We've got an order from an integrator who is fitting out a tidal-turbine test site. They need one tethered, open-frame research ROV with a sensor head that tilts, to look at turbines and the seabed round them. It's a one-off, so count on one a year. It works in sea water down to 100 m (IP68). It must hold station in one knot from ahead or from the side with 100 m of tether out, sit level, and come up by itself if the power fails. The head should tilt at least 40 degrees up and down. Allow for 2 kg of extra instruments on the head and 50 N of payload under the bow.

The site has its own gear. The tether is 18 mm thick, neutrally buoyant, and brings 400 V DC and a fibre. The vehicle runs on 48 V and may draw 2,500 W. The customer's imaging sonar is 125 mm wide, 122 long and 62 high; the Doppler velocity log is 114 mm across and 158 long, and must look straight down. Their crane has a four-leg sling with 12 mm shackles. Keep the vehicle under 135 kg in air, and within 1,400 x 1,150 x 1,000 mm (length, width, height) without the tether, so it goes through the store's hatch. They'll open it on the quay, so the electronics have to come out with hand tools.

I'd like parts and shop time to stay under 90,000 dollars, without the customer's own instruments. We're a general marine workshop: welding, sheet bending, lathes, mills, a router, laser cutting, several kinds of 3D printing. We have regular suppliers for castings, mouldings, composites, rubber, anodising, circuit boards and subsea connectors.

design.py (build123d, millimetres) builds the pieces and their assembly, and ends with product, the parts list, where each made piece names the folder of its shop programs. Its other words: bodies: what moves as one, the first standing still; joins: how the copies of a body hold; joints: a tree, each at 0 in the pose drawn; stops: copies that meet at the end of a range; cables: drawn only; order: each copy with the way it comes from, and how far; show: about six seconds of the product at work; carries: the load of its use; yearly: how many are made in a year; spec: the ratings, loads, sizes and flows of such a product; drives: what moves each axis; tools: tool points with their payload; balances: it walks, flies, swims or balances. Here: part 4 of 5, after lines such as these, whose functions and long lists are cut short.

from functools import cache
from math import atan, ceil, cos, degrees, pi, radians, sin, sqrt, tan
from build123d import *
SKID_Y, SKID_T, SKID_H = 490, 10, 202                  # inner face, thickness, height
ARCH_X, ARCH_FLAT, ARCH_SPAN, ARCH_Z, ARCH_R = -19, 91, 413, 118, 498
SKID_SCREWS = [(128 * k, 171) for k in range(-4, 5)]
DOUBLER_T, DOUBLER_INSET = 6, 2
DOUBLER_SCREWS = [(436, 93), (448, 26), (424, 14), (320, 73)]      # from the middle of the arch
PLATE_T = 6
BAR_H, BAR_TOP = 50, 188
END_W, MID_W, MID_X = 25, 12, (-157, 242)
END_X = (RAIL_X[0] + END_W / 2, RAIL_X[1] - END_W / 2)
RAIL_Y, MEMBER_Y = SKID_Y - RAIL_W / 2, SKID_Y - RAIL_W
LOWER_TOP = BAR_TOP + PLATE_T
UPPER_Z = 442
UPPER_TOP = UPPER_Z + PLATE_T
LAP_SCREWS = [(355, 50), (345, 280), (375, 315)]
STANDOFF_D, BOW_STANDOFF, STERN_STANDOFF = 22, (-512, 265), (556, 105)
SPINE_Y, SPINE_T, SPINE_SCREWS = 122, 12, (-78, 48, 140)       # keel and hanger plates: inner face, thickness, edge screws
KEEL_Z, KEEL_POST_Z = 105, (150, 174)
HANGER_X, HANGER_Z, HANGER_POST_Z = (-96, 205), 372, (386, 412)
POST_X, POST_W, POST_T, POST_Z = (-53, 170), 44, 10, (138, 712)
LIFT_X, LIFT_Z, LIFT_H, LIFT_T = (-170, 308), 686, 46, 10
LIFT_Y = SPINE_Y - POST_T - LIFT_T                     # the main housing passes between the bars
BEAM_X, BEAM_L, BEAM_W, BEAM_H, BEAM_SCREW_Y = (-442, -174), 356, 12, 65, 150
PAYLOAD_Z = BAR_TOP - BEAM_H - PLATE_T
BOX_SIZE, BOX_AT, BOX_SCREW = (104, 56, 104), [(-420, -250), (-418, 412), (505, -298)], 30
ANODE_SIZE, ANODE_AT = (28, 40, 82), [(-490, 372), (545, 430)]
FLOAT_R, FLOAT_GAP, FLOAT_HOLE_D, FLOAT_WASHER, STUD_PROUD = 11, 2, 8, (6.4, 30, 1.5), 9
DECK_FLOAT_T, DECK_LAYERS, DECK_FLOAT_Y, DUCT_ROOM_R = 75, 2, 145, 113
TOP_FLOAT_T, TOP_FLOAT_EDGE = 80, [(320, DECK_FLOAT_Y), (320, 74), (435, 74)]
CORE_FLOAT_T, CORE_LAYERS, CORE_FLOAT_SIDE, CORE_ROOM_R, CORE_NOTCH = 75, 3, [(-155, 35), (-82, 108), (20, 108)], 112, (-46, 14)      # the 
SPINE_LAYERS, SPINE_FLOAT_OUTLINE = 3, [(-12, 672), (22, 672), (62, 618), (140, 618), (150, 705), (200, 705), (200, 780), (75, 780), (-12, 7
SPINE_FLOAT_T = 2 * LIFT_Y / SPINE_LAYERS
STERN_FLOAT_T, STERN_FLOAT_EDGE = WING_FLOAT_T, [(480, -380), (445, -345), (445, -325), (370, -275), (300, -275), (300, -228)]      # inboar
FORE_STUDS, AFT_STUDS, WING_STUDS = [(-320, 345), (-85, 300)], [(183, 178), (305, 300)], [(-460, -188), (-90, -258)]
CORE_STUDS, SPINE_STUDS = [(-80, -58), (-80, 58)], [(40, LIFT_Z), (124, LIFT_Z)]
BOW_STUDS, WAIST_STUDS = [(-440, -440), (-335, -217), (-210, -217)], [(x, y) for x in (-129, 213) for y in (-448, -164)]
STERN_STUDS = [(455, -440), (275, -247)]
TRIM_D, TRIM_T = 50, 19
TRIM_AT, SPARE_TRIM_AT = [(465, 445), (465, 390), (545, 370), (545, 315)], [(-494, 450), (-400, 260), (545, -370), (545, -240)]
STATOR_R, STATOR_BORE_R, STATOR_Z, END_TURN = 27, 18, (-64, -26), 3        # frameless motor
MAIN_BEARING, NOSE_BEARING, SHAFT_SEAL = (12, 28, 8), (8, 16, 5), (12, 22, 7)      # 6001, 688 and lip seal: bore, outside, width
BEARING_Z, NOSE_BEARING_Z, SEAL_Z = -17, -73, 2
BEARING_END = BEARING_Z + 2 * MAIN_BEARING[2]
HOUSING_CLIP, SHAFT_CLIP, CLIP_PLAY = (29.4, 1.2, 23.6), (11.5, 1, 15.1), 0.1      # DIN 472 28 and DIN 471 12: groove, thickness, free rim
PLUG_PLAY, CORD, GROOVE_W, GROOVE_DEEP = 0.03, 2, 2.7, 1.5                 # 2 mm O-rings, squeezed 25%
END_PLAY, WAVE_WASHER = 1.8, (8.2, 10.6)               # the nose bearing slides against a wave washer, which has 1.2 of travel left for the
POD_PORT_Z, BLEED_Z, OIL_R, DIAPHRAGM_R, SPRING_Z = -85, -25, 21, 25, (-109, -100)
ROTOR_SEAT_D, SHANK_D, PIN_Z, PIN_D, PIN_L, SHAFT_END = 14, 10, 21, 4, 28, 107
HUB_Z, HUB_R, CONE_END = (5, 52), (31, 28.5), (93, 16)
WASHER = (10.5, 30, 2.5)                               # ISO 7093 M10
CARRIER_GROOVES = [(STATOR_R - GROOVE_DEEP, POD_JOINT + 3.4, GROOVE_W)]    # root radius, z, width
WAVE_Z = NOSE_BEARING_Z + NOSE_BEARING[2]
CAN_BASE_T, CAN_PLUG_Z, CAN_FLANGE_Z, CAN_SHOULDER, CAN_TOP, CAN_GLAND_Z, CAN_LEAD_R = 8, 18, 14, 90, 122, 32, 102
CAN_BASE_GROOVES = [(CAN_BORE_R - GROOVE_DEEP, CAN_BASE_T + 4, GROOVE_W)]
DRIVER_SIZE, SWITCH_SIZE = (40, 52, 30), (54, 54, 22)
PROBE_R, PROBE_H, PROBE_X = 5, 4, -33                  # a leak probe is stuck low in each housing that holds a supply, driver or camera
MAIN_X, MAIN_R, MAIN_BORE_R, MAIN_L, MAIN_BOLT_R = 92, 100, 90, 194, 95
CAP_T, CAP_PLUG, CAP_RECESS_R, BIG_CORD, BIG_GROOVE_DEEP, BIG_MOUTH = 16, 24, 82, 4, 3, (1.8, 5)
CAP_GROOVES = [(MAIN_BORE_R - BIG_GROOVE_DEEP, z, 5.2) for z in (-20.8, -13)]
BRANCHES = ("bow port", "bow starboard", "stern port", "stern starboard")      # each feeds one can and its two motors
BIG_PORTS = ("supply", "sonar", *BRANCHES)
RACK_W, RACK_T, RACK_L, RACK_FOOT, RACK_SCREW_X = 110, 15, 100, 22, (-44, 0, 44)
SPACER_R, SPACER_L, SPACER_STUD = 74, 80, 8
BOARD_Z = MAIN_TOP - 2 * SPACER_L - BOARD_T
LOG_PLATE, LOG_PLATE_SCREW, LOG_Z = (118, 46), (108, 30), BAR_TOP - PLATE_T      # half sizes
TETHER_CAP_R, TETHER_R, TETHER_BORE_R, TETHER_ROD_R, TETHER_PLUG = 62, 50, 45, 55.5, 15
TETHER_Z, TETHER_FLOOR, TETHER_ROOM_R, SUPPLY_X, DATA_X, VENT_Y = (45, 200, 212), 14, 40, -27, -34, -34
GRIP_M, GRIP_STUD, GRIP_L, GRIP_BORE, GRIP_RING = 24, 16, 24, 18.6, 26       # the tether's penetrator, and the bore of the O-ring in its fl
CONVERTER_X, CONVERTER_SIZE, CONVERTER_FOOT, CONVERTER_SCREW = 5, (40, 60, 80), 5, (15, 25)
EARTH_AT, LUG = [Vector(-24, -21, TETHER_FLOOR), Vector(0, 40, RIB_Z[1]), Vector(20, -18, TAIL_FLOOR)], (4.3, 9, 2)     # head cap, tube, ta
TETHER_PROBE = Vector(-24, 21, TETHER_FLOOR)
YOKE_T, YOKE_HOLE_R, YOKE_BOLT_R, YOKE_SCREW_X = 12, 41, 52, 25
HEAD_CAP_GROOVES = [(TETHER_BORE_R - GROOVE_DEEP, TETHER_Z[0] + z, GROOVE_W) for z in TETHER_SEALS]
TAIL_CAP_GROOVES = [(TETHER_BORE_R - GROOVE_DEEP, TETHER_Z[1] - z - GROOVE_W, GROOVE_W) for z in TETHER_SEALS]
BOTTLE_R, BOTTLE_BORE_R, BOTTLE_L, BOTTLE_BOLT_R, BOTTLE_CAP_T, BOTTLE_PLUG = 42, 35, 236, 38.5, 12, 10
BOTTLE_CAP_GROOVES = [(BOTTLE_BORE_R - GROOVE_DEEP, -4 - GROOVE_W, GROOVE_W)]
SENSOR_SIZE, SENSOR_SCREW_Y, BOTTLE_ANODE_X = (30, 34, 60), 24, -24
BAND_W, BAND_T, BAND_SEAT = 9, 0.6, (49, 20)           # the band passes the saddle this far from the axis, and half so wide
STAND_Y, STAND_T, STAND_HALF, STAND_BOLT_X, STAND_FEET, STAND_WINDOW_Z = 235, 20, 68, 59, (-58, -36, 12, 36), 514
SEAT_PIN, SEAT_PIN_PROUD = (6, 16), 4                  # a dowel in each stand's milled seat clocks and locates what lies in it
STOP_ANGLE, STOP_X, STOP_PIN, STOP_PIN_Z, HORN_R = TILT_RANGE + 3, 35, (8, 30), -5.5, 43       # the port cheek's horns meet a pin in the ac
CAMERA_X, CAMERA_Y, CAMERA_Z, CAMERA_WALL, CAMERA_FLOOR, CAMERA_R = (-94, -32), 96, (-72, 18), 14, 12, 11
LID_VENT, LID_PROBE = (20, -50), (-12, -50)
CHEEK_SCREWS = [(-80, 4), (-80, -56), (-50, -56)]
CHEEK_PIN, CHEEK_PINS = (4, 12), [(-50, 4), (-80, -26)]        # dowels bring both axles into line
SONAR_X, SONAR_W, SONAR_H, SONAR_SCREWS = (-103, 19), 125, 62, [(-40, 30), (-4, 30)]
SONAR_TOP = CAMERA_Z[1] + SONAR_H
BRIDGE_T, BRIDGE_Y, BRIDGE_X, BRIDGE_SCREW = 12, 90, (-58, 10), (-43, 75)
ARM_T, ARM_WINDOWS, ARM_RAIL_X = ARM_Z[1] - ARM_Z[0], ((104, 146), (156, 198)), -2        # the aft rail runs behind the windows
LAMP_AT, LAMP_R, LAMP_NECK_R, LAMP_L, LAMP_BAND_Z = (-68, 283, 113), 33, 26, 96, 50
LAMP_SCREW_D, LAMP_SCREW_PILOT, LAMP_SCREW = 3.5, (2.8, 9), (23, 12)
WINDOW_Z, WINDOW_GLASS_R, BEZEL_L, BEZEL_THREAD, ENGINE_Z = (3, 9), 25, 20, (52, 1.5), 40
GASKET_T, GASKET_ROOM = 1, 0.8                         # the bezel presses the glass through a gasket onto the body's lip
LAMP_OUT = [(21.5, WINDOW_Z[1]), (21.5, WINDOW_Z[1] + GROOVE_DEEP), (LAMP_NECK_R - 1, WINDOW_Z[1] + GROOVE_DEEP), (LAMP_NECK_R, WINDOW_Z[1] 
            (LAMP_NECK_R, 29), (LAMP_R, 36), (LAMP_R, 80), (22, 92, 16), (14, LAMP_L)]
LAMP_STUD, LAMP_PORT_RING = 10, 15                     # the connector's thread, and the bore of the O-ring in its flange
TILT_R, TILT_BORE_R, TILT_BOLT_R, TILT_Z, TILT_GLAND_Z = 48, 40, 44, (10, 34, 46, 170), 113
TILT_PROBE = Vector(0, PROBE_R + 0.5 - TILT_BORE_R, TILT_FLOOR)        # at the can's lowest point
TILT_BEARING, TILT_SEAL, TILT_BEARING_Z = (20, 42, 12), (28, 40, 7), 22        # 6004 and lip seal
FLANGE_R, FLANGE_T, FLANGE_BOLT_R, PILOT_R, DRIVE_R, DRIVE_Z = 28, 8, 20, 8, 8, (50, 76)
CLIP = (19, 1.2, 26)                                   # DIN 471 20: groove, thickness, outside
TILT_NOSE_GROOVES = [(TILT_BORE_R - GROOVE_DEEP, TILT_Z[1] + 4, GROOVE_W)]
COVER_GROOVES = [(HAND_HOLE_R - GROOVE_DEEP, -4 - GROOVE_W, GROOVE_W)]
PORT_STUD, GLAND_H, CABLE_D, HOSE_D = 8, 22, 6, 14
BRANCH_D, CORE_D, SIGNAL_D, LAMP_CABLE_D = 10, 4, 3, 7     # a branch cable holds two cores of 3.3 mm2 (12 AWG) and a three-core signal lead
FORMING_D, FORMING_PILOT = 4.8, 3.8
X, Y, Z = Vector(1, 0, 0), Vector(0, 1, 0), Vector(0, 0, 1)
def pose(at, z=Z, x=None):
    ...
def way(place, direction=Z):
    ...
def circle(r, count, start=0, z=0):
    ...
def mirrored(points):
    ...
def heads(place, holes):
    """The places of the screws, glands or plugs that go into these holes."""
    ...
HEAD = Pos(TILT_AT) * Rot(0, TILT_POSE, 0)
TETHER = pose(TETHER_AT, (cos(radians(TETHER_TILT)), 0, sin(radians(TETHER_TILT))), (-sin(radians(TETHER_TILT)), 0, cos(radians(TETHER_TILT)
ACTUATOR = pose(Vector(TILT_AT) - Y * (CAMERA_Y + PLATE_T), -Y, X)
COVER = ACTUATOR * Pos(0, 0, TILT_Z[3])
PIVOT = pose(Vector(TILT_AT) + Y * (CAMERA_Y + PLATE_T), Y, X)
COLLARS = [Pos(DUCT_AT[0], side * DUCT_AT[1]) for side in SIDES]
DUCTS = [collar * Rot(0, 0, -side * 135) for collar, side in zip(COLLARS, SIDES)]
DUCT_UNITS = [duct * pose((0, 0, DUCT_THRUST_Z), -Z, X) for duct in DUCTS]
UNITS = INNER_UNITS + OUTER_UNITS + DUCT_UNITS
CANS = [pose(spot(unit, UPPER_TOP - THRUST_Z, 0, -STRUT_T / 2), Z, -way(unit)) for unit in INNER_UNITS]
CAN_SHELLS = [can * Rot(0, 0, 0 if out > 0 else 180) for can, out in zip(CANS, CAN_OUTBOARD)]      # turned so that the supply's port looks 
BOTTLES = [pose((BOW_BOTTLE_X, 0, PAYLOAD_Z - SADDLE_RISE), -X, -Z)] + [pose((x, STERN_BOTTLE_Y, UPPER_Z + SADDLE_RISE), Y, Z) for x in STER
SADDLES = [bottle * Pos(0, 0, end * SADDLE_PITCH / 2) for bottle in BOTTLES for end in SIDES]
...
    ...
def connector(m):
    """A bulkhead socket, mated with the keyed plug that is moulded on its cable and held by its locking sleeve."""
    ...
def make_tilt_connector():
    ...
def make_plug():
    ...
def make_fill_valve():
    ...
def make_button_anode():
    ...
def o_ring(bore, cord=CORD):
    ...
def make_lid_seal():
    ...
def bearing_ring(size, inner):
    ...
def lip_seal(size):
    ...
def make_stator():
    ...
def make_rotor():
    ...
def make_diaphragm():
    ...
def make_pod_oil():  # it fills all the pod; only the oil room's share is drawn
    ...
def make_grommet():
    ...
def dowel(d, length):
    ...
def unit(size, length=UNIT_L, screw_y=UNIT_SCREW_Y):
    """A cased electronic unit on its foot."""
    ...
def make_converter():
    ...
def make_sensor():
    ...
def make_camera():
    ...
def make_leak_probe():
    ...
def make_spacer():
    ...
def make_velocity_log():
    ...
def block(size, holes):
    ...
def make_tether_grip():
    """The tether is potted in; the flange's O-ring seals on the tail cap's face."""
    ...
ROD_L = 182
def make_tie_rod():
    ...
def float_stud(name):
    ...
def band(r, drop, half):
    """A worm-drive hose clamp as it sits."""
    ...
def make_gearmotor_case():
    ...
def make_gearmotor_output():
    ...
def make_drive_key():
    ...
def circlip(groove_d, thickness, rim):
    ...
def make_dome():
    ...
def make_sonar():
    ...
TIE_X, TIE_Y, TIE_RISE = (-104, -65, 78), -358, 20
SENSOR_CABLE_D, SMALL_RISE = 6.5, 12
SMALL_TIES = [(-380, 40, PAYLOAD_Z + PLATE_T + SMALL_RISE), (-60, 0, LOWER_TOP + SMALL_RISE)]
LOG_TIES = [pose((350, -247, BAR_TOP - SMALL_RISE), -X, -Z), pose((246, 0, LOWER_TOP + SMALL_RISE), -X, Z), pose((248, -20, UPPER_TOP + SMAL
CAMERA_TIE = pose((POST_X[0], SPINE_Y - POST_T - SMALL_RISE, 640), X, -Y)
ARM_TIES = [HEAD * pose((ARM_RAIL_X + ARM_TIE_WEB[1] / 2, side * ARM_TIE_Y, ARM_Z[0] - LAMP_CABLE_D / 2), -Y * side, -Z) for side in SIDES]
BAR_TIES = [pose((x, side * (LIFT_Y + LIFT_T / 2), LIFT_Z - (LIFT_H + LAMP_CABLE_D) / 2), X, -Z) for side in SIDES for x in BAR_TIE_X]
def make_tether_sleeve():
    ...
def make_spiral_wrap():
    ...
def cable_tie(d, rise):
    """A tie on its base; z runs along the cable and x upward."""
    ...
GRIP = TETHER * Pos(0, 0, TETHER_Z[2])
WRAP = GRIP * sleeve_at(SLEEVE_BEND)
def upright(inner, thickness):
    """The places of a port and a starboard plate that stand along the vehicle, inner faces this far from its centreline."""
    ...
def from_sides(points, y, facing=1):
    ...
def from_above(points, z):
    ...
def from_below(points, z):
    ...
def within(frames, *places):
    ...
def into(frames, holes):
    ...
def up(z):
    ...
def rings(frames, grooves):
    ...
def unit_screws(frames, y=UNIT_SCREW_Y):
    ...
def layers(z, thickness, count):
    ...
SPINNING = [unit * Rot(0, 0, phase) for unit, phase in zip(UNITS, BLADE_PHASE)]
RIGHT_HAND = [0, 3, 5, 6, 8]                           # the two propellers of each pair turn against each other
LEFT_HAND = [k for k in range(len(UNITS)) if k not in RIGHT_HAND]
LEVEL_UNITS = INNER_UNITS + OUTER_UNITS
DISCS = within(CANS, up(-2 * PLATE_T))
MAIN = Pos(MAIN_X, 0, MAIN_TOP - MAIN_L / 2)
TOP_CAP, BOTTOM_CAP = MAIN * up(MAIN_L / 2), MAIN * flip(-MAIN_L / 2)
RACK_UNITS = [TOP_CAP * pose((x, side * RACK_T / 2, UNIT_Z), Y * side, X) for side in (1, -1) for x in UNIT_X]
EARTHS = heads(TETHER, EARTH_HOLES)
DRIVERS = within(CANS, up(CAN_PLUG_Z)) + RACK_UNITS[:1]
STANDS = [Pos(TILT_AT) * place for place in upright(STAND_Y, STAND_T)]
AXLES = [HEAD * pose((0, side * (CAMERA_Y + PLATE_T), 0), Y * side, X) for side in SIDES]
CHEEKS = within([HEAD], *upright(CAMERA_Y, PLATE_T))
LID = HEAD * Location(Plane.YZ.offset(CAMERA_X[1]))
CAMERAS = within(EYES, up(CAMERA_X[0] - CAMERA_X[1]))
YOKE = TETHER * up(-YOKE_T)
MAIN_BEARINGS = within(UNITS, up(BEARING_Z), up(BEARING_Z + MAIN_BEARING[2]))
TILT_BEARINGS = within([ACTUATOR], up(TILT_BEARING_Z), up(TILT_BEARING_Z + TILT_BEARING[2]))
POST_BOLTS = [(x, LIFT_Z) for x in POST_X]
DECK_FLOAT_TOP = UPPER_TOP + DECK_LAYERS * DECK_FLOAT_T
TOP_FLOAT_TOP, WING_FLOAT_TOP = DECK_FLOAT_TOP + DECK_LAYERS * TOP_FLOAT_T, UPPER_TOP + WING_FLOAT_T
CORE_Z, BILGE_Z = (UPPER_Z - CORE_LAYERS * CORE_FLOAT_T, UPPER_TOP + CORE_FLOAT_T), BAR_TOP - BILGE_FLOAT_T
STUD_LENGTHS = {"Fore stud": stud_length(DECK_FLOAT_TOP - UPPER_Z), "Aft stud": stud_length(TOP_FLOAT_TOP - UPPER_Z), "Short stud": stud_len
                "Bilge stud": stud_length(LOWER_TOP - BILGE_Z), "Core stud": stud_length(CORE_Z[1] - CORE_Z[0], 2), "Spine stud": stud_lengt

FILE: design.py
FLOAT_SEATS = {"core top": from_above(CORE_STUDS, CORE_Z[1]), "core": from_below(CORE_STUDS, CORE_Z[0]), "wing": from_above(WING_STUDS, WING_FLOAT_TOP),
               "fore": from_above(FORE_STUDS, DECK_FLOAT_TOP), "aft": from_above(AFT_STUDS, TOP_FLOAT_TOP), "bilge": from_below(BOW_STUDS + WAIST_STUDS, BILGE_Z),
               "stern": from_below(STERN_STUDS, BAR_TOP - STERN_FLOAT_T), "spine": from_sides(SPINE_STUDS, LIFT_Y + LIFT_T)}
FLOAT_WASHERS = [seat for seats in FLOAT_SEATS.values() for seat in seats]

PLACES = {
    "Skid": upright(SKID_Y, SKID_T),
    "Foot doubler": within([Pos(ARCH_X, 0) * Rot(0, 0, turn) for turn in (0, 180)], *upright(SKID_Y - DOUBLER_T, DOUBLER_T)),
    "Port rail": [Pos(0, -RAIL_Y, BAR_TOP)], "Starboard rail": [Pos(0, RAIL_Y, BAR_TOP)], "Corner screw": from_sides(CORNER_SCREWS, SKID_Y),
    "End member": from_above([(x, 0) for x in END_X], BAR_TOP),
    "Middle member": from_above([(x, 0) for x in MID_X], BAR_TOP),
    "Payload beam": from_above([(x, 0) for x in BEAM_X], BAR_TOP),
    "Payload plate": [up(PAYLOAD_Z)], "Lower deck": [up(BAR_TOP)], "Upper deck": [up(UPPER_Z)], "Stern deck": [up(UPPER_Z - PLATE_T)],
    "Bow standoff": from_above(mirrored([BOW_STANDOFF]), LOWER_TOP),
    "Stern standoff": from_above(mirrored([STERN_STANDOFF]), LOWER_TOP),
    "Keel plate": upright(SPINE_Y, SPINE_T), "Hanger plate": upright(SPINE_Y, SPINE_T),
    "Cradle plate": upright(SPINE_Y + SPINE_T, PLATE_T) + upright(SPINE_Y - PLATE_T, PLATE_T),
    "Lift post": within([Pos(x, 0) for x in POST_X], *upright(SPINE_Y - POST_T, POST_T)),
    "Lift bar": upright(LIFT_Y, LIFT_T), "Tether yoke": [YOKE],
    "Junction box": from_above(BOX_AT, BAR_TOP), "Anode": from_above(mirrored(ANODE_AT), BAR_TOP), "Velocity log": [Pos(MAIN_X, 0, LOG_Z)],

    "Skid screw": from_sides(SKID_SCREWS, SKID_Y + SKID_T),
    "Doubler screw": from_sides(foot_points(DOUBLER_SCREWS), SKID_Y + SKID_T),
    "Lower deck screw": from_above(FRAME_SCREWS, LOWER_TOP),
    "Log plate": [up(LOG_Z)], "Log screw": from_above(LOG_SCREWS, BAR_TOP), "Log plate screw": from_below(LOG_PLATE_SCREWS, LOG_Z),
    "Payload screw": from_below(PAYLOAD_SCREWS, PAYLOAD_Z),
    "Cradle bolt": from_sides(CRADLE_BOLT_AT, SPINE_Y + SPINE_T + PLATE_T),
    "Cradle nut": from_sides(CRADLE_BOLT_AT, SPINE_Y - PLATE_T, -1),
    "Keel screw": from_sides([(x, z) for x in POST_X for z in KEEL_POST_Z], SPINE_Y + SPINE_T),
    "Hanger screw": from_sides([(x, z) for x in POST_X for z in HANGER_POST_Z], SPINE_Y + SPINE_T),
    "Standoff foot screw": from_below(mirrored([BOW_STANDOFF, STERN_STANDOFF]), BAR_TOP),
    "Standoff top screw": from_above(mirrored([BOW_STANDOFF]), UPPER_TOP) + from_above(mirrored([STERN_STANDOFF]), UPPER_Z),
    "Upper deck screw": from_above(HANGER_SCREWS, UPPER_TOP) + from_below(STAND_SCREWS, UPPER_Z),
    "Grommet": from_above(LEAD_HOLES, UPPER_Z), "Lap screw": from_above(mirrored(LAP_SCREWS), UPPER_TOP),
    "Foot screw": from_below(OUTER_SCREWS, BAR_TOP), "Housing screw": from_below(MAIN_SCREWS, BAR_TOP),
    "Lift bolt": from_sides(POST_BOLTS, SPINE_Y), "Lift nut": from_sides(POST_BOLTS, LIFT_Y, -1),
    "Yoke screw": from_sides(YOKE_SCREWS, LIFT_Y + LIFT_T),

    "Fore float": layers(UPPER_TOP, DECK_FLOAT_T, DECK_LAYERS), "Aft float": layers(UPPER_TOP, DECK_FLOAT_T, DECK_LAYERS), "Top float": layers(DECK_FLOAT_TOP, TOP_FLOAT_T, DECK_LAYERS),
    "Wing float": [up(UPPER_TOP)], "Core float": layers(CORE_Z[0], CORE_FLOAT_T, CORE_LAYERS) + [up(UPPER_TOP)], "Bow float": [up(BILGE_Z)], "Waist float": [up(BILGE_Z)],
    "Stern float": [up(BAR_TOP - STERN_FLOAT_T)], "Spine float": within([Pos(0, LIFT_Y) * Rot(90, 0, 0)], *layers(0, SPINE_FLOAT_T, SPINE_LAYERS)),
    "Fore stud": from_below(FORE_STUDS, UPPER_Z), "Aft stud": from_below(AFT_STUDS, UPPER_Z), "Short stud": from_below(WING_STUDS, UPPER_Z) + from_above(STERN_STUDS, LOWER_TOP),
    "Bilge stud": from_above(BOW_STUDS + WAIST_STUDS, LOWER_TOP), "Core stud": from_above(CORE_STUDS, (sum(CORE_Z) + STUD_LENGTHS["Core stud"]) / 2),
    "Spine stud": [pose((x, STUD_LENGTHS["Spine stud"] / 2, z), Y) for x, z in SPINE_STUDS],
    "Float washer": FLOAT_WASHERS, "Float nut": within(FLOAT_WASHERS, up(FLOAT_WASHER[2])),
    "Trim weight": from_below(TRIM_AT, BAR_TOP), "Trim screw": from_below(TRIM_AT, BAR_TOP - TRIM_T),

    "Nozzle": LEVEL_UNITS, "Nozzle foam": LEVEL_UNITS, "Strut": LEVEL_UNITS, "Duct strut": DUCT_UNITS, "Duct": DUCTS, "Duct collar": COLLARS, "Mount disc": DISCS,
    "Motor housing": UNITS, "Bearing carrier": UNITS, "Pod nose": UNITS, "Stator": UNITS, "Diaphragm": UNITS,
    "Diaphragm spring": within(UNITS, up(SPRING_Z[0])), "Pod O-ring": rings(UNITS, CARRIER_GROOVES), "Shaft seal": within(UNITS, up(SEAL_Z)),
    "Main bearing outer": MAIN_BEARINGS, "Main bearing inner": MAIN_BEARINGS,
    "Housing circlip": within(UNITS, up(BEARING_Z - HOUSING_CLIP[1])), "Shaft circlip": within(SPINNING, up(BEARING_END)),
    "Nose bearing outer": within(UNITS, up(NOSE_BEARING_Z)), "Nose bearing inner": within(UNITS, up(NOSE_BEARING_Z)),
    "Propeller shaft": SPINNING, "Wave washer": within(SPINNING, up(WAVE_Z)), "Rotor": within(SPINNING, up(STATOR_Z[0])), "Drive pin": within(SPINNING, pose((0, -PIN_L / 2, PIN_Z), Y)),
    "Right propeller": [SPINNING[k] for k in RIGHT_HAND], "Left propeller": [SPINNING[k] for k in LEFT_HAND], "Tail cone": SPINNING,
    "Thrust collar": SPINNING, "Propeller washer": within(SPINNING, up(CONE_END[0])), "Propeller nut": within(SPINNING, up(CONE_END[0] + WASHER[2])),
    "Pod connector": into(UNITS, POD_PORT), "Fill valve": into(UNITS, POD_FILL), "Bleed screw": into(UNITS, POD_BLEED), "Pod oil": UNITS,
    "Nose screw": into(UNITS, NOSE_HOLES), "Hub screw": into(UNITS, HUB_HOLES),
    "Nozzle screw": into(LEVEL_UNITS, TEE_HOLES), "Disc screw": into(DISCS, DISC_SUNK), "Duct screw": into(DUCTS, DUCT_SCREW_HOLES),
    "Collar screw": from_below(COLLAR_SCREWS, UPPER_Z),

    "Driver can": CAN_SHELLS, "Can base": CANS, "Can O-ring": rings(CANS, CAN_BASE_GROOVES), "Can screw": into(CANS, CAN_BOLTS),
    "Can penetrator": [place for can, shell in zip(CANS, CAN_SHELLS) for place in heads(can, CAN_FRONT) + heads(shell, CAN_SIDE)], "Branch penetrator": into(CAN_SHELLS, CAN_SUPPLY),
    "Mount screw": into(CANS, MOUNT_HOLES), "Motor driver": DRIVERS, "Driver screw": unit_screws(DRIVERS[:4]),
    "Main tube": [MAIN], "Top cap": [TOP_CAP], "Bottom cap": [BOTTOM_CAP], "Main O-ring": rings([TOP_CAP, BOTTOM_CAP], CAP_GROOVES),
    "Cap screw": into([TOP_CAP, BOTTOM_CAP], CAP_BOLTS),
    "Cap connector": heads(TOP_CAP, [h for name, h in PORT_HOLES.items() if name not in (*BIG_PORTS, "vacuum")]),
    "Power connector": heads(TOP_CAP, [PORT_HOLES["supply"]]) + heads(TETHER, SUPPLY_HOLE), "Sonar connector": heads(TOP_CAP, [PORT_HOLES["sonar"]]),
    "Branch connector": heads(TOP_CAP, [PORT_HOLES[port] for port in BRANCHES]),
    # Vacuum ports and leak probes: the four cans, the main housing, the tether bottle, the camera housing; the last probe is the tilt can's
    "Vacuum port": into(CANS, CAN_VENT) + heads(TOP_CAP, [PORT_HOLES["vacuum"]]) + heads(TETHER, TETHER_VENT) + heads(LID, LID_VENT_HOLE),
    "Leak probe": within(CANS, Pos(PROBE_X, 0, CAN_PLUG_Z)) + [MAIN * Pos(PROBE_X, 0, -MAIN_L / 2), TETHER * Pos(TETHER_PROBE), LID * pose((*LID_PROBE, 0), -Z),
                                                                ACTUATOR * pose(TILT_PROBE, -Z)],
    "Spacer": [TOP_CAP * Pos(p - Z * z) for z in (0, SPACER_L) for p in SPACER_AT],
    "Distribution board": [Pos(MAIN_X, 0, BOARD_Z)], "Board screw": from_below(plan(X * MAIN_X + p for p in SPACER_AT), BOARD_Z),
    "Rack plate": [TOP_CAP], "Rack screw": within([TOP_CAP], *from_below([(x, 0) for x in RACK_SCREW_X], -RACK_FOOT)),
    "Vision computer": RACK_UNITS[1:2], "Vehicle computer": RACK_UNITS[2:3], "Network switch": RACK_UNITS[3:], "Unit screw": unit_screws(RACK_UNITS),
    "Tether head cap": [TETHER], "Tether tube": [TETHER], "Tether tail cap": [TETHER], "Tether O-ring": rings([TETHER], HEAD_CAP_GROOVES + TAIL_CAP_GROOVES),
    "Converter": [TETHER * up(TETHER_FLOOR)], "Converter screw": within([TETHER], *from_above(CONVERTER_SCREWS, TETHER_FLOOR + CONVERTER_FOOT)),
    "Data penetrator": heads(TETHER, DATA_HOLE), "Earth lug": EARTHS, "Earth screw": within(EARTHS, up(LUG[2])),
    "Tether grip": [GRIP], "Grip O-ring": [GRIP * up(GROOVE_DEEP / 2)], "Tether sleeve": [GRIP], "Tie rod": within([TETHER], *[Pos(p) for p in circle(TETHER_ROD_R, 4, 45, TETHER_Z[0] - 10 + ROD_L)]),
    "Tie nut": heads(TETHER, ROD_HOLES), "Head cap screw": within([YOKE], *[pose(p, -Z) for p in circle(YOKE_BOLT_R, 4, 45)]),
    "Spiral wrap": [WRAP], "Cable tie": [pose((x, TIE_Y, UPPER_TOP + TIE_RISE), X, Z) for x in TIE_X], "Small tie": [pose(p, X, Z) for p in SMALL_TIES] + LOG_TIES + [CAMERA_TIE],
    "Grey bottle": BOTTLES[::2], "Black bottle": BOTTLES[1:2], "Grey bottle cap": BOTTLE_CAPS[1::4], "Black bottle cap": BOTTLE_CAPS[3:4],
    "Grey sensor cap": BOTTLE_CAPS[::4], "Black sensor cap": BOTTLE_CAPS[2:3], "Button anode": into(BOTTLE_CAPS[::2], BOTTLE_ANODE_HOLE) + into(DUCT_UNITS, DUCT_ANODE_HOLE),
    "Bottle O-ring": rings(BOTTLE_CAPS, BOTTLE_CAP_GROOVES), "Bottle screw": into(BOTTLE_CAPS, BOTTLE_BOLTS), "Bottle connector": into(BOTTLE_CAPS[::2], BOTTLE_PORT),
    "Bottle plug": into(BOTTLE_CAPS[1:4:2], BOTTLE_PORT), "Depth sensor": into(BOTTLE_CAPS[5:], BOTTLE_PORT),
    "Compass": SENSORS[:1], "Inertial unit": SENSORS[1:2], "Depth interface": SENSORS[2:], "Sensor screw": unit_screws(SENSORS, SENSOR_SCREW_Y),
    "Bottle saddle": SADDLES, "Bottle band": SADDLES, "Saddle screw": within(SADDLES, *[pose(p - X * PLATE_T, -X) for p in SADDLE_PILOTS]),

    "Tilt stand": STANDS, "Stand cap": STANDS, "Stand screw": into(STANDS, STAND_CAP_HOLES),
    "Seat pin": within(STANDS, pose((0, SEAT_PIN_PROUD - TILT_R - SEAT_PIN[1], STAND_T / 2), Y)), "Stop pin": [ACTUATOR * Pos(STOP_X, 0, STOP_PIN_Z)],
    "Tilt nose": [ACTUATOR], "Tilt can": [ACTUATOR], "Tilt O-ring": rings([ACTUATOR], TILT_NOSE_GROOVES), "Tilt seal": [ACTUATOR * up(TILT_Z[0])],
    "Tilt bearing outer": TILT_BEARINGS, "Tilt bearing inner": TILT_BEARINGS, "Circlip": [AXLES[0] * up(TILT_Z[2])],
    "Tilt gearmotor": [ACTUATOR], "Gearmotor output": AXLES[:1], "Gearmotor screw": into([ACTUATOR], GEAR_HOLES), "Tilt can screw": into([ACTUATOR], TILT_NOSE_BOLTS),
    "Tilt connector": into([ACTUATOR], TILT_PORT), "Tilt vent plug": into([COVER], TILT_VENT),
    "Tilt cover": [COVER], "Cover O-ring": rings([COVER], COVER_GROOVES), "Cover screw": into([COVER], COVER_BOLTS),
    "Tilt shaft": AXLES[:1], "Drive key": AXLES[:1], "Pivot shaft": AXLES[1:], "Pivot block": [PIVOT],
    "Stop cheek": CHEEKS[:1], "Cheek": CHEEKS[1:], "Cheek dowel": within([HEAD], *from_sides(CHEEK_PINS, CAMERA_Y + PLATE_T - CHEEK_PIN[1])),
    "Flange screw": within(AXLES, *[pose(p, -Z) for p in circle(FLANGE_BOLT_R, 4, 45, -PLATE_T)]),
    "Cheek screw": within([HEAD], *from_sides(CHEEK_SCREWS, CAMERA_Y + PLATE_T)),
    "Camera housing": [HEAD], "Camera lid": [LID], "Lid seal": [LID * up(-GROOVE_DEEP / 2)], "Lid screw": into([LID], LID_BOLTS), "Lid penetrator": into([LID], LID_PORT),
    "Camera": CAMERAS, "Camera screw": unit_screws(CAMERAS, SENSOR_SCREW_Y),
    "Dome": EYES, "Dome O-ring": within(EYES, up(-GROOVE_DEEP / 2)), "Dome ring": EYES, "Ring screw": into(EYES, RING_HOLES),
    "Sonar": [HEAD], "Port arm": [HEAD], "Starboard arm": [HEAD],
    "Sonar screw": within([HEAD], *from_above(mirrored(SONAR_SCREWS), SONAR_TOP + BRIDGE_T - 4)),
    "Bridge screw": within([HEAD], *from_above(mirrored([BRIDGE_SCREW]), CAMERA_Z[1] + BRIDGE_FOOT)),
    "Lamp body": LAMPS, "Lamp bezel": LAMPS, "Lamp glass": within(LAMPS, up(WINDOW_Z[0])), "Lamp O-ring": within(LAMPS, up(WINDOW_Z[1] + GROOVE_DEEP / 2)),
    "Lamp gasket": within(LAMPS, up(WINDOW_Z[0] - GASKET_T)), "LED light engine": LAMPS, "Lamp connector": LAMPS, "Lamp port O-ring": within(LAMPS, up(LAMP_L + GROOVE_DEEP / 2)),
    "Lamp band": LAMP_CRADLES, "Lamp cradle": LAMP_CRADLES, "Lamp cradle screw": within(LAMP_CRADLES, *[pose(p - X * ARM_T, -X) for p in CRADLE_PILOTS]),
    "Arm tie": ARM_TIES, "Bar tie": BAR_TIES,
}

SCREWS = {                                             # all in A4 stainless steel; in metal they go in with threadlocker, which also keeps sea water out of the thread
    "Skid screw": ("ISO7380", 6, 20), "Doubler screw": ("ISO7380", 6, 16), "Lower deck screw": ("ISO7380", 6, 16), "Log screw": ("ISO10642", 5, 16),
    "Payload screw": ("ISO7380", 6, 16), "Cradle bolt": ("ISO7380", 6, 35), "Keel screw": ("ISO7380", 8, 20), "Hanger screw": ("ISO7380", 8, 20),
    "Standoff foot screw": ("ISO7380", 8, 20), "Standoff top screw": ("ISO7380", 8, 20), "Upper deck screw": ("ISO7380", 6, 16), "Lap screw": ("ISO7380", 6, 12),
    "Foot screw": ("ISO7380", 6, 16), "Housing screw": ("ISO7380", 6, 16), "Log plate screw": ("ISO7380", 6, 12), "Lift bolt": ("ISO7380", 10, 35), "Yoke screw": ("ISO7380", 6, 20),
    "Corner screw": ("ISO10642", 6, 25), "Board screw": ("ISO4762", 4, 10), "Trim screw": ("ISO4762", 6, 25),
    "Bleed screw": ("ISO7380", 4, 5), "Nose screw": ("ISO4762", 3, 30), "Hub screw": ("ISO7380", 4, 30), "Nozzle screw": ("TAPPING", FORMING_D, 32),
    "Disc screw": ("ISO10642", 6, 16), "Duct screw": ("ISO10642", 5, 20), "Collar screw": ("ISO7380", 4, 16),
    "Can screw": ("ISO4762", 5, 12), "Mount screw": ("ISO4762", 5, 25), "Driver screw": ("ISO4762", 3, 8), "Cap screw": ("ISO4762", 4, 20), "Rack screw": ("ISO4762", 4, 30), "Unit screw": ("ISO4762", 3, 8),
    "Earth screw": ("ISO4762", 4, 8), "Converter screw": ("ISO4762", 3, 10), "Head cap screw": ("ISO4762", 6, 25), "Bottle screw": ("ISO7380", 3, 20), "Sensor screw": ("ISO4762", 3, 8),
    "Saddle screw": ("TAPPING", FORMING_D, 19), "Stand screw": ("ISO4762", 5, 25), "Gearmotor screw": ("ISO4762", 4, 16), "Tilt can screw": ("ISO4762", 4, 35),
    "Tilt vent plug": ("ISO7380", 5, 8), "Flange screw": ("ISO10642", 5, 12), "Cheek screw": ("ISO7380", 5, 12), "Lid screw": ("ISO4762", 4, 20),
    "Camera screw": ("ISO4762", 3, 8), "Ring screw": ("ISO4762", 3, 14), "Sonar screw": ("ISO4762", 4, 16), "Bridge screw": ("ISO4762", 5, 20),
    "Lamp cradle screw": ("TAPPING", LAMP_SCREW_D, 19), "Cover screw": ("ISO7380", 4, 16),
}

O_RINGS = {                                            # bore as fitted, cord
    "Pod O-ring": (2 * CARRIER_GROOVES[0][0], CORD), "Can O-ring": (2 * CAN_BASE_GROOVES[0][0], CORD), "Main O-ring": (2 * CAP_GROOVES[0][0], BIG_CORD),
    "Tether O-ring": (2 * HEAD_CAP_GROOVES[0][0], CORD), "Bottle O-ring": (2 * BOTTLE_CAP_GROOVES[0][0], CORD), "Tilt O-ring": (2 * TILT_NOSE_GROOVES[0][0], CORD),
    "Dome O-ring": (2 * DOME_SEAL_R - CORD, CORD), "Lamp O-ring": (2 * LAMP_OUT[0][0], CORD), "Lamp port O-ring": (LAMP_PORT_RING, CORD), "Grip O-ring": (GRIP_RING, CORD),
    "Cover O-ring": (2 * COVER_GROOVES[0][0], CORD),
}
# The rings on plugs are bought 1.5 to 2.5% smaller, so that they cling to their grooves
FREE_BORES = {"Pod O-ring": 50, "Can O-ring": 83, "Main O-ring": 170, "Tether O-ring": 85, "Bottle O-ring": 66, "Tilt O-ring": 75, "Cover O-ring": 41}


def placed(name, piece=None):
    """Every copy of a piece in its place; screws and O-rings come from their tables."""
    if piece is None:
        piece = screw(*SCREWS[name]) if name in SCREWS else o_ring(*O_RINGS[name])
    return [place * piece for place in PLACES[name]]


# ---------------------------------------------------------------- order of assembly
def copies(name, k=0, of=1):
    """The copies of a piece, or the k-th of so many equal shares of them."""
    share = len(PLACES[name]) // of
    return [f"{name}-{k * share + n + 1}" for n in range(share)]


def put(names, coming=None, travel=60, own=Z):
    """Steps for copies that don't touch each other: they come from a given side, or each along a direction of its own."""
    steps = {}
    for name in copies(names) if isinstance(names, str) else names:
        piece, _, number = name.rpartition("-")
        side = way(PLACES[piece][int(number) - 1], own) if coming is None else coming
        steps.setdefault(tuple(round(v, 6) + 0 for v in side), []).append(name)
    return [{"put": some, "from": side, "travel": travel} for side, some in steps.items()]


def laid(names, how):
    return [{"put": [name], "in_place": how} for name in names]


def aside(name, steps, coming, travel):
    """A group that is built aside and then brought in."""
    return [{"group": name, "steps": steps}, {"put": ["@" + name], "from": tuple(coming), "travel": travel}]


def start(*names):
    return [{"put": list(names)}]


def propeller_of(k):
    return f"Right propeller-{RIGHT_HAND.index(k) + 1}" if k in RIGHT_HAND else f"Left propeller-{LEFT_HAND.index(k) + 1}"


def thruster_steps(k):
    """The housing's circlip goes in before stator and rotor, which would hide it from the pliers.
    The pod stands on its tail while the oil is poured in at its open front. Once closed it is laid level: more is pumped in at the valve
    until no air comes from the slackened bleed screw; that is shut, and the pod is pumped on until the piston's stem stands out."""
    aft = way(UNITS[k])

    def my(name):
        return copies(name, k, len(UNITS))

    shaft = (start(*my("Propeller shaft")) + [step for pair in zip(my("Main bearing inner"), my("Main bearing outer")) for step in put(pair, aft, 130)]
             + put(my("Shaft circlip"), aft, 115))
    carrier = (start(*my("Bearing carrier")) + put(my("Nose bearing inner") + my("Nose bearing outer"), aft, 15) + put(my("Pod O-ring"), aft, 15)
               + put(my("Pod connector"), travel=20) + put(my("Fill valve"), travel=20))
    level = k < len(LEVEL_UNITS)
    return (start(*my("Motor housing")) + put(my("Shaft seal"), -aft, 90) + aside(f"shaft {k + 1}", shaft, -aft, 190) + put(my("Housing circlip"), -aft, 65)
            + put(my("Stator"), -aft) + put(my("Rotor"), -aft) + put(my("Wave washer"), -aft, 15)
            + aside(f"carrier {k + 1}", carrier, -aft, 20) + put(my("Bleed screw"), travel=15) + put(my("Pod oil"), -aft, 25)
            + put(my("Diaphragm"), -aft, 10) + put(my("Diaphragm spring"), -aft, 10) + put(my("Pod nose"), -aft, 25) + put(my("Nose screw"), travel=40)
            + put([f"Strut-{k + 1}" if level else f"Duct strut-{k - len(LEVEL_UNITS) + 1}"], aft, 135) + put(my("Hub screw"), travel=40)
            + put(my("Thrust collar"), aft, 100) + put(my("Drive pin"), travel=35) + put([propeller_of(k)], aft, 110) + put(my("Tail cone"), aft)
            + put(my("Propeller washer"), aft, 20) + put(my("Propeller nut"), aft, 20)
            + (aside(f"nozzle {k + 1}", start(f"Nozzle-{k + 1}") + laid([f"Nozzle foam-{k + 1}"], "poured"), aft, 140) + put(copies("Nozzle screw", k, len(LEVEL_UNITS)), travel=40) if level
               else put([f"Button anode-{k - len(LEVEL_UNITS) + len(BOTTLES) + 1}"], travel=15))
            + (put([f"Mount disc-{k + 1}"], Z, 20) + put(copies("Disc screw", k, len(CANS)), travel=20) if k < len(CANS) else []))


def can_steps(k):
    """The penetrators go into the loose can, their cables free to turn. Their cores get their plugs, and are plugged to the driver while the can is held above its base."""
    def my(name):
        return copies(name, k, len(CANS))

    shell = start(*my("Driver can")) + put(my("Can penetrator") + my("Branch penetrator") + [f"Vacuum port-{k + 1}"], travel=20)
    return (start(*my("Can base")) + put(my("Can O-ring"), travel=15) + put([f"Motor driver-{k + 1}"]) + put(my("Driver screw"), travel=40) + put([f"Leak probe-{k + 1}"])
            + aside(f"can shell {k + 1}", shell, Z, 60) + put(my("Can screw"), travel=100))


def duct_steps(k):
    return (start(f"Duct-{k + 1}") + aside(f"vertical thruster {k + 1}", thruster_steps(len(LEVEL_UNITS) + k), Z, 300)
            + put(copies("Duct screw", k, 2), travel=30) + put([f"Duct collar-{k + 1}"], -Z, 80))


def bottle_steps(k):
    """The connector goes into the bare cap, its lead free to turn; that is plugged to the sensor before the sensor is screwed down over it."""
    out = way(BOTTLES[k])
    caps = [f"{'Black' if k == 1 else 'Grey'} {kind} cap-{k // 2 + 1}" for kind in ("sensor", "bottle")]
    seals = copies("Bottle O-ring", k, 3)
    sensor_cap = (start(caps[0]) + put(seals[:1], -out, 15) + put(copies("Bottle connector", k, 3) + [f"Button anode-{k + 1}"], travel=20)
                  + put([("Compass-1", "Inertial unit-1", "Depth interface-1")[k]], travel=20) + put(copies("Sensor screw", k, 3), travel=70))
    plug_cap = start(caps[1]) + put(seals[1:], out, 15) + put([("Bottle plug-1", "Bottle plug-2", "Depth sensor-1")[k]], travel=20)
    return (start(("Grey bottle-1", "Black bottle-1", "Grey bottle-2")[k]) + aside(f"sensor cap {k + 1}", sensor_cap, out, 80)
            + aside(f"plug cap {k + 1}", plug_cap, -out, 20) + put(copies("Bottle screw", k, 3), travel=30))


def fit_saddles(k):
    return put(copies("Bottle saddle", k, 3), own=X, travel=30) + put(copies("Saddle screw", k, 3), travel=25)


def strap_bottle(k):
    return aside(f"bottle {k + 1}", bottle_steps(k), way(BOTTLES[k], X), 60) + laid(copies("Bottle band", k, 3), "opened")


def main_housing_steps():
    units = (start("Rack plate-1") + put(["Motor driver-5", "Vision computer-1", "Vehicle computer-1", "Network switch-1"], travel=20) + put("Unit screw", travel=40))
    rack = (start("Top cap-1") + [step for ring in copies("Main O-ring", 0, 2)[::-1] for step in put([ring], -Z, 30)] + put("Branch connector", travel=20) + put("Cap connector", travel=20)
            + put(["Power connector-1", "Sonar connector-1", "Vacuum port-5"], travel=20) + aside("units", units, -Z, 40) + put("Rack screw", travel=115)
            + put(copies("Spacer", 0, 2), -Z, 40) + put(copies("Spacer", 1, 2), -Z, 20) + put("Distribution board", -Z, 20) + put("Board screw", travel=20))
    bottom = start("Bottom cap-1") + [step for ring in copies("Main O-ring", 1, 2)[::-1] for step in put([ring], Z, 30)] + put(["Leak probe-5"], travel=30)
    return start("Main tube-1") + aside("bottom cap", bottom, -Z, 30) + aside("rack", rack, Z, 175) + put("Cap screw", travel=30)


def tether_steps():
    aft = way(TETHER)

    def earth(k):
        return put([f"Earth lug-{k}"]) + put([f"Earth screw-{k}"])

    def seals(k, coming):
        return [step for ring in copies("Tether O-ring", k, 2) for step in put([ring], coming, 20)]

    tail = (start("Tether tail cap-1") + seals(1, -aft) + earth(3) + put("Grip O-ring", travel=10) + put(["Tether grip-1", "Tether sleeve-1"], travel=30)
            + put(["Data penetrator-1", "Vacuum port-6"], travel=20))
    return (start("Tether head cap-1") + seals(0, aft) + put(["Power connector-2"], travel=20) + earth(1) + put(["Leak probe-6"])
            + put("Converter") + put("Converter screw", travel=90) + put("Tether tube", travel=170) + earth(2)
            + put("Tie rod", travel=20) + aside("tail cap", tail, aft, 40) + put("Tie nut", travel=20) + put("Tether yoke", -aft, 70) + put("Head cap screw", travel=35))


def lamp_steps(k):
    """The connector goes in first. Its lead is drawn out at the front and plugged to the light engine, and coils up behind that as it is bonded in."""
    def my(name):
        return copies(name, k, 2)

    return (start(*my("Lamp body")) + put(my("Lamp port O-ring"), travel=10) + put(my("Lamp connector"), travel=20) + put(my("LED light engine"), own=-Z, travel=40)
            + put(my("Lamp O-ring"), own=-Z, travel=10) + put(my("Lamp glass"), own=-Z, travel=10) + put(my("Lamp gasket"), own=-Z, travel=10) + put(my("Lamp bezel"), own=-Z, travel=25))


def head_steps():
    """Actuator, camera housing and pivot, as they are laid into the stands.
    The connector and the probe go into the loose can and are wired there; the gearmotor is plugged through the hand hole before the cover goes on."""
    gearmotor = ["Tilt gearmotor-1", "Gearmotor output-1"]
    can = start("Tilt can-1") + put("Tilt connector", travel=20) + put(["Leak probe-8"], travel=130)
    cover = start("Tilt cover-1") + put("Cover O-ring", Y, 15) + put("Tilt vent plug", travel=20)
    actuator = (start("Tilt nose-1") + put("Stop pin", Y, 20) + put("Tilt seal", Y, 15) + [step for k in (1, 2) for step in put([f"Tilt bearing inner-{k}", f"Tilt bearing outer-{k}"], -Y, 35)]
                + put("Tilt shaft", Y, 80) + put("Circlip", -Y, 35) + put("Drive key", own=X, travel=10) + put("Tilt O-ring", -Y, 30) + put(gearmotor, -Y, 35) + put("Gearmotor screw", travel=100)
                + aside("tilt can", can, -Y, 115) + put("Tilt can screw", travel=45) + aside("tilt cover", cover, -Y, 20) + put("Cover screw", travel=25)
                + put("Stop cheek", Y, 20) + put(copies("Flange screw", 0, 2), travel=20))
    pivot = start("Pivot shaft-1") + put("Cheek", -Y, 20) + put(copies("Flange screw", 1, 2), travel=20) + put("Pivot block", Y, 40)
    lid = start("Camera lid-1") + put("Camera", travel=20) + put("Camera screw", travel=50) + put(["Leak probe-7", "Lid penetrator-1", "Vacuum port-7"], travel=20)
    return (start("Camera housing-1") + put("Cheek dowel", travel=15) + put("Dome O-ring", travel=10) + put("Dome", travel=10) + put("Dome ring", travel=40) + put("Ring screw", travel=40)
            + put("Lid seal", travel=10) + aside("lid", lid, way(LID), 75) + put("Lid screw", travel=30)
            + aside("actuator", actuator, -Y, 30) + aside("pivot", pivot, Y, 30) + put("Cheek screw", travel=20))


def float_nuts(seat):
    """The washers and locknuts of a float."""
    numbers = [FLOAT_WASHERS.index(place) + 1 for place in FLOAT_SEATS[seat]]
    return [step for piece in ("Float washer", "Float nut") for step in put([f"{piece}-{n}" for n in numbers], travel=20)]


def slide_on(slabs, coming, stud):
    return [step for slab in slabs for step in put([slab], coming, STUD_LENGTHS[stud])]


def deck_float_steps():
    *hanging, standing = copies("Core float")
    return ([step for stud in ("Core stud", "Fore stud", "Aft stud") for step in put(stud, Z, STUD_LENGTHS[stud])] + put(copies("Short stud", 0, 2), Z, 20)
            + slide_on([standing], Z, "Core stud") + float_nuts("core top") + slide_on(hanging[::-1], -Z, "Core stud") + float_nuts("core")
            + slide_on(copies("Wing float"), Z, "Short stud") + float_nuts("wing") + slide_on(copies("Fore float"), Z, "Fore stud") + float_nuts("fore"))


def lift_bar_steps():
    """The spine float is bolted between the bars on the bench, and comes off with them before the main housing is lifted out."""
    return start("Lift bar-2") + slide_on(copies("Spine float") + ["Lift bar-1"], -Y, "Spine stud") + put("Spine stud", -Y, STUD_LENGTHS["Spine stud"]) + float_nuts("spine")


def last_float_steps():
    """These go on once the cables are laid; the weights are then moved or taken off in the tank until it lies level and just floats."""
    return (slide_on(copies("Aft float") + copies("Top float"), Z, "Aft stud") + float_nuts("aft")
            + put("Bilge stud", -Z, 20) + slide_on(["Bow float-1", "Waist float-1"], -Z, "Bilge stud") + float_nuts("bilge")
            + put(copies("Short stud", 1, 2), -Z, 20) + slide_on(copies("Stern float"), -Z, "Short stud") + float_nuts("stern")
            + put("Trim weight") + put("Trim screw", travel=30))


def upper_deck_steps():
    steps = (start("Upper deck-1") + put("Grommet", Z, 12) + put("Stern deck", -Z, 20) + put("Lap screw", travel=20) + put("Hanger plate", -Z, 20) + put("Tilt stand", Z, 20)
             + put("Seat pin", Z, 20) + put("Upper deck screw", travel=25) + put(["Small tie-5"], Z, 20) + fit_saddles(1) + fit_saddles(2))
    for k in range(len(DUCTS)):
        steps += aside(f"duct {k + 1}", duct_steps(k), Z, 40) + put(copies("Collar screw", k, 2), travel=25)
    for k in range(len(CANS)):
        steps += aside(f"inner thruster {k + 1}", thruster_steps(k), -Z, 150) + aside(f"can {k + 1}", can_steps(k), Z, 30) + put(copies("Mount screw", k, 4), travel=100)
    return steps + deck_float_steps()


def order():
    steps = start("Lower deck-1")
    for name in ("Port rail", "Starboard rail", "End member", "Middle member", "Keel plate", "Payload beam", "Junction box", "Anode"):
        steps += put(name, -Z)
    steps += put("Corner screw", travel=30) + put("Lower deck screw", travel=25) + put(copies("Small tie")[1:4], own=X, travel=20) + put("Lift post", Z, 70) + put("Keel screw", travel=30)
    steps += aside("payload plate", start("Payload plate-1") + fit_saddles(0) + put(["Small tie-1"], Z, 20), -Z, 30) + put("Payload screw", travel=20) + strap_bottle(0)
    steps += put("Cradle plate", -Z, 40) + put("Cradle bolt", travel=45) + put("Cradle nut", travel=15)
    for k in range(len(CANS), len(LEVEL_UNITS)):
        steps += aside(f"outer thruster {k - len(CANS) + 1}", thruster_steps(k), Z, 40)
    steps += put("Foot screw", travel=25) + put("Bow standoff", travel=20) + put("Stern standoff", travel=20) + put("Standoff foot screw", travel=30)
    steps += put(["Skid-1"], -Y, 20) + put(["Skid-2"], Y, 20) + put("Skid screw", travel=30) + put("Foot doubler", -Z, 130) + put("Doubler screw", travel=25)
    steps += aside("upper deck", upper_deck_steps(), Z, 540) + put("Hanger screw", travel=25) + put("Standoff top screw", travel=25) + strap_bottle(1) + strap_bottle(2)
    steps += aside("main housing", main_housing_steps(), Z, 560) + put("Housing screw", travel=25)
    steps += aside("velocity log", start("Velocity log-1") + put("Log plate", Z, 20) + put("Log screw", travel=25), -Z, 190) + put("Log plate screw", travel=20)
    steps += aside("lift bars", lift_bar_steps(), Z, 120) + put("Lift bolt", travel=40) + put("Lift nut", travel=20) + aside("tether bottle", tether_steps(), Z, 130) + put("Yoke screw", travel=25)
    steps += aside("head", head_steps(), Z, 120) + put("Stand cap", Z, 60) + put("Stand screw", travel=30)
    steps += put("Sonar", travel=30)
    for k, arm in enumerate(("Port arm-1", "Starboard arm-1")):
        steps += aside(f"arm {k + 1}", start(arm) + put([f"Lamp cradle-{k + 1}"], own=X, travel=30) + put(copies("Lamp cradle screw", k, 2), travel=25), way(HEAD), 80)
    steps += put("Sonar screw", travel=25) + put("Bridge screw", travel=80)
    for k in range(len(LAMPS)):
        steps += aside(f"lamp {k + 1}", lamp_steps(k), way(HEAD), 40)
    steps += laid(copies("Lamp band"), "opened") + laid(copies("Spiral wrap"), "wound") + put("Cable tie", Z, 20) + put(["Small tie-6"], -Y, 20) + laid(copies("Arm tie") + copies("Bar tie"), "tied")
    return steps + last_float_steps()


if __name__ == "__main__":
    assembly = Compound(children=[
        *placed("Skid", make_skid()),  # Skid
        *placed("Foot doubler", make_foot_doubler()),  # Foot doubler
        *placed("Port rail", make_port_rail()),  # Port rail
        *placed("Starboard rail", make_starboard_rail()),  # Starboard rail
        *placed("Corner screw"),  # Corner screw
        *placed("End member", make_end_member()),  # End member
        *placed("Middle member", make_middle_member()),  # Middle member
        *placed("Payload beam", make_payload_beam()),  # Payload beam
        *placed("Payload plate", make_payload_plate()),  # Payload plate
        *placed("Lower deck", make_lower_deck()),  # Lower deck
        *placed("Upper deck", make_upper_deck()),  # Upper deck
        *placed("Stern deck", make_stern_deck()),  # Stern deck
        *placed("Bow standoff", make_bow_standoff()),  # Bow standoff
        *placed("Stern standoff", make_stern_standoff()),  # Stern standoff
        *placed("Keel plate", make_keel_plate()),  # Keel plate
        *placed("Hanger plate", make_hanger_plate()),  # Hanger plate
        *placed("Cradle plate", make_cradle_plate()),  # Cradle plate
        *placed("Lift post", make_lift_post()),  # Lift post
        *placed("Lift bar", make_lift_bar()),  # Lift bar
        *placed("Tether yoke", make_tether_yoke()),  # Tether yoke
        *placed("Junction box", block(BOX_SIZE, BOX_HOLES)),  # Junction box
        *placed("Anode", block(ANODE_SIZE, ANODE_HOLES)),  # Anode
        *placed("Velocity log", make_velocity_log()),  # Velocity log
        *placed("Skid screw"),  # Skid screw
        *placed("Doubler screw"),  # Doubler screw
        *placed("Lower deck screw"),  # Lower deck screw
        *placed("Log plate", make_log_plate()),  # Log plate
        *placed("Log screw"),  # Log screw
        *placed("Log plate screw"),  # Log plate screw
        *placed("Payload screw"),  # Payload screw
        *placed("Cradle bolt"),  # Cradle bolt
        *placed("Cradle nut", nut(6)),  # Cradle nut
        *placed("Keel screw"),  # Keel screw
        *placed("Hanger screw"),  # Hanger screw
        *placed("Standoff foot screw"),  # Standoff foot screw
        *placed("Standoff top screw"),  # Standoff top screw
        *placed("Upper deck screw"),  # Upper deck screw
        *placed("Grommet", make_grommet()),  # Grommet
        *placed("Lap screw"),  # Lap screw
        *placed("Foot screw"),  # Foot screw
        *placed("Housing screw"),  # Housing screw
        *placed("Lift bolt"),  # Lift bolt
        *placed("Lift nut", nut(10)),  # Lift nut
        *placed("Yoke screw"),  # Yoke screw
        *placed("Fore float", make_fore_float()),  # Fore float
        *placed("Aft float", make_aft_float()),  # Aft float
        *placed("Top float", make_top_float()),  # Top float
        *placed("Wing float", make_wing_float()),  # Wing float
        *placed("Core float", make_core_float()),  # Core float
        *placed("Spine float", make_spine_float()),  # Spine float
        *placed("Bow float", make_bow_float()),  # Bow float
        *placed("Waist float", make_waist_float()),  # Waist float
        *placed("Stern float", make_stern_float()),  # Stern float
        *placed("Fore stud", float_stud("Fore stud")),  # Fore stud
        *placed("Aft stud", float_stud("Aft stud")),  # Aft stud
        *placed("Short stud", float_stud("Short stud")),  # Short stud
        *placed("Core stud", float_stud("Core stud")),  # Core stud
        *placed("Spine stud", float_stud("Spine stud")),  # Spine stud
        *placed("Bilge stud", float_stud("Bilge stud")),  # Bilge stud
        *placed("Float washer", tube(*FLOAT_WASHER)),  # Float washer
        *placed("Float nut", nut(6)),  # Float nut
        *placed("Trim weight", make_trim_weight()),  # Trim weight
        *placed("Trim screw"),  # Trim screw
        *placed("Nozzle", make_nozzle()),  # Nozzle
        *placed("Nozzle foam", make_nozzle_foam()),  # Nozzle foam
        *placed("Strut", make_strut()),  # Strut
        *placed("Duct strut", make_duct_strut()),  # Duct strut
        *placed("Duct", make_duct()),  # Duct
        *placed("Duct collar", make_duct_collar()),  # Duct collar
        *placed("Mount disc", make_mount_disc()),  # Mount disc
        *placed("Motor housing", make_motor_housing()),  # Motor housing
        *placed("Bearing carrier", make_bearing_carrier()),  # Bearing carrier
        *placed("Pod nose", make_pod_nose()),  # Pod nose
        *placed("Stator", make_stator()),  # Stator
        *placed("Diaphragm", make_diaphragm()),  # Diaphragm
        *placed("Diaphragm spring", make_diaphragm_spring()),  # Diaphragm spring
        *placed("Pod O-ring"),  # Pod O-ring
        *placed("Shaft seal", lip_seal(SHAFT_SEAL)),  # Shaft seal
        *placed("Main bearing outer", bearing_ring(MAIN_BEARING, False)),  # Main bearing outer
        *placed("Main bearing inner", bearing_ring(MAIN_BEARING, True)),  # Main bearing inner
        *placed("Housing circlip", circlip(*HOUSING_CLIP)),  # Housing circlip
        *placed("Shaft circlip", circlip(*SHAFT_CLIP)),  # Shaft circlip
        *placed("Nose bearing outer", bearing_ring(NOSE_BEARING, False)),  # Nose bearing outer
        *placed("Nose bearing inner", bearing_ring(NOSE_BEARING, True)),  # Nose bearing inner
        *placed("Propeller shaft", make_propeller_shaft()),  # Propeller shaft
        *placed("Wave washer", tube(*WAVE_WASHER, END_PLAY)),  # Wave washer
        *placed("Rotor", make_rotor()),  # Rotor
        *placed("Thrust collar", make_thrust_collar()),  # Thrust collar
        *placed("Drive pin", dowel(PIN_D, PIN_L)),  # Drive pin
        *placed("Right propeller", make_right_propeller()),  # Right propeller
        *placed("Left propeller", make_left_propeller()),  # Left propeller
        *placed("Tail cone", make_tail_cone()),  # Tail cone
        *placed("Propeller washer", tube(*WASHER)),  # Propeller washer
        *placed("Propeller nut", make_cap_nut()),  # Propeller nut
        *placed("Pod connector", connector(12)),  # Pod connector
        *placed("Fill valve", make_fill_valve()),  # Fill valve
        *placed("Bleed screw"),  # Bleed screw
        *placed("Pod oil", make_pod_oil()),  # Pod oil
        *placed("Nose screw"),  # Nose screw
        *placed("Hub screw"),  # Hub screw
        *placed("Nozzle screw"),  # Nozzle screw
        *placed("Disc screw"),  # Disc screw
        *placed("Duct screw"),  # Duct screw
        *placed("Collar screw"),  # Collar screw
        *placed("Driver can", make_driver_can()),  # Driver can
        *placed("Can base", make_can_base()),  # Can base
        *placed("Can O-ring"),  # Can O-ring
        *placed("Can penetrator", penetrator()),  # Can penetrator
        *placed("Branch penetrator", penetrator(16, BRANCH_D)),  # Branch penetrator
        *placed("Can screw"),  # Can screw
        *placed("Mount screw"),  # Mount screw
        *placed("Motor driver", unit(DRIVER_SIZE)),  # Motor driver
        *placed("Driver screw"),  # Driver screw
        *placed("Main tube", make_main_tube()),  # Main tube
        *placed("Top cap", make_top_cap()),  # Top cap
        *placed("Bottom cap", make_bottom_cap()),  # Bottom cap
        *placed("Main O-ring"),  # Main O-ring
        *placed("Cap screw"),  # Cap screw
        *placed("Cap connector", connector(12)),  # Cap connector
        *placed("Branch connector", connector(16)),  # Branch connector
        *placed("Power connector", connector(16)),  # Power connector
        *placed("Sonar connector", connector(16)),  # Sonar connector
        *placed("Vacuum port", make_plug()),  # Vacuum port
        *placed("Spacer", make_spacer()),  # Spacer
        *placed("Distribution board", make_distribution_board()),  # Distribution board
        *placed("Board screw"),  # Board screw
        *placed("Rack plate", make_rack_plate()),  # Rack plate
        *placed("Rack screw"),  # Rack screw
        *placed("Leak probe", make_leak_probe()),  # Leak probe
        *placed("Network switch", unit(SWITCH_SIZE)),  # Network switch
        *placed("Vehicle computer", unit(DRIVER_SIZE)),  # Vehicle computer
        *placed("Vision computer", unit(SWITCH_SIZE)),  # Vision computer
        *placed("Unit screw"),  # Unit screw
        *placed("Tether head cap", make_tether_head_cap()),  # Tether head cap
        *placed("Tether tube", make_tether_tube()),  # Tether tube
        *placed("Tether tail cap", make_tether_tail_cap()),  # Tether tail cap
        *placed("Tether O-ring"),  # Tether O-ring
        *placed("Converter", make_converter()),  # Converter
        *placed("Converter screw"),  # Converter screw
        *placed("Earth lug", tube(*LUG)),  # Earth lug
        *placed("Earth screw"),  # Earth screw
        *placed("Data penetrator", penetrator()),  # Data penetrator
        *placed("Tether grip", make_tether_grip()),  # Tether grip
        *placed("Grip O-ring"),  # Grip O-ring
        *placed("Tether sleeve", make_tether_sleeve()),  # Tether sleeve
        *placed("Tie rod", make_tie_rod()),  # Tie rod
        *placed("Tie nut", nut(5, domed=True)),  # Tie nut
        *placed("Head cap screw"),  # Head cap screw
        *placed("Spiral wrap", make_spiral_wrap()),  # Spiral wrap
        *placed("Cable tie", cable_tie(HOSE_D, TIE_RISE)),  # Cable tie
        *placed("Small tie", cable_tie(SENSOR_CABLE_D, SMALL_RISE)),  # Small tie
        *placed("Grey bottle", make_bottle_tube()),  # Grey bottle
        *placed("Black bottle", make_bottle_tube()),  # Black bottle
        *placed("Grey bottle cap", make_bottle_cap()),  # Grey bottle cap
        *placed("Black bottle cap", make_bottle_cap()),  # Black bottle cap
        *placed("Grey sensor cap", make_sensor_cap()),  # Grey sensor cap
        *placed("Black sensor cap", make_sensor_cap()),  # Black sensor cap
        *placed("Button anode", make_button_anode()),  # Button anode
        *placed("Bottle O-ring"),  # Bottle O-ring
        *placed("Bottle screw"),  # Bottle screw
        *placed("Bottle connector", connector(12)),  # Bottle connector
        *placed("Bottle plug", make_plug()),  # Bottle plug
        *placed("Depth sensor", make_plug()),  # Depth sensor
        *placed("Compass", make_sensor()),  # Compass
        *placed("Inertial unit", make_sensor()),  # Inertial unit
        *placed("Depth interface", make_sensor()),  # Depth interface
        *placed("Sensor screw"),  # Sensor screw
        *placed("Bottle saddle", make_bottle_saddle()),  # Bottle saddle
        *placed("Bottle band", band(BOTTLE_R, *BAND_SEAT)),  # Bottle band
        *placed("Saddle screw"),  # Saddle screw
        *placed("Tilt stand", make_tilt_stand()),  # Tilt stand
        *placed("Stand cap", make_stand_cap()),  # Stand cap
        *placed("Stand screw"),  # Stand screw
        *placed("Seat pin", dowel(*SEAT_PIN)),  # Seat pin
        *placed("Stop pin", dowel(*STOP_PIN)),  # Stop pin
        *placed("Tilt nose", make_tilt_nose()),  # Tilt nose
        *placed("Tilt can", make_tilt_can()),  # Tilt can
        *placed("Tilt O-ring"),  # Tilt O-ring
        *placed("Tilt seal", lip_seal(TILT_SEAL)),  # Tilt seal
        *placed("Tilt bearing outer", bearing_ring(TILT_BEARING, False)),  # Tilt bearing outer
        *placed("Tilt bearing inner", bearing_ring(TILT_BEARING, True)),  # Tilt bearing inner
        *placed("Circlip", circlip(*CLIP)),  # Circlip
        *placed("Tilt gearmotor", make_gearmotor_case()),  # Tilt gearmotor
        *placed("Gearmotor output", make_gearmotor_output()),  # Gearmotor output
        *placed("Gearmotor screw"),  # Gearmotor screw
        *placed("Tilt can screw"),  # Tilt can screw
        *placed("Tilt connector", make_tilt_connector()),  # Tilt connector
        *placed("Tilt cover", make_tilt_cover()),  # Tilt cover
        *placed("Cover O-ring"),  # Cover O-ring
        *placed("Cover screw"),  # Cover screw
        *placed("Tilt vent plug"),  # Tilt vent plug
        *placed("Tilt shaft", make_tilt_shaft()),  # Tilt shaft
        *placed("Drive key", make_drive_key()),  # Drive key
        *placed("Pivot shaft", make_pivot_shaft()),  # Pivot shaft
        *placed("Pivot block", make_pivot_block()),  # Pivot block
        *placed("Stop cheek", make_stop_cheek()),  # Stop cheek
        *placed("Cheek", make_cheek()),  # Cheek
        *placed("Cheek dowel", dowel(*CHEEK_PIN)),  # Cheek dowel
        *placed("Flange screw"),  # Flange screw
        *placed("Cheek screw"),  # Cheek screw
        *placed("Camera housing", make_camera_housing()),  # Camera housing
        *placed("Camera lid", make_camera_lid()),  # Camera lid
        *placed("Lid seal", make_lid_seal()),  # Lid seal
        *placed("Lid screw"),  # Lid screw
        *placed("Lid penetrator", penetrator()),  # Lid penetrator
        *placed("Camera", make_camera()),  # Camera
        *placed("Camera screw"),  # Camera screw
        *placed("Dome", make_dome()),  # Dome
        *placed("Dome O-ring"),  # Dome O-ring
        *placed("Dome ring", make_dome_ring()),  # Dome ring
        *placed("Ring screw"),  # Ring screw
        *placed("Sonar", make_sonar()),  # Sonar
        *placed("Port arm", make_port_arm()),  # Port arm
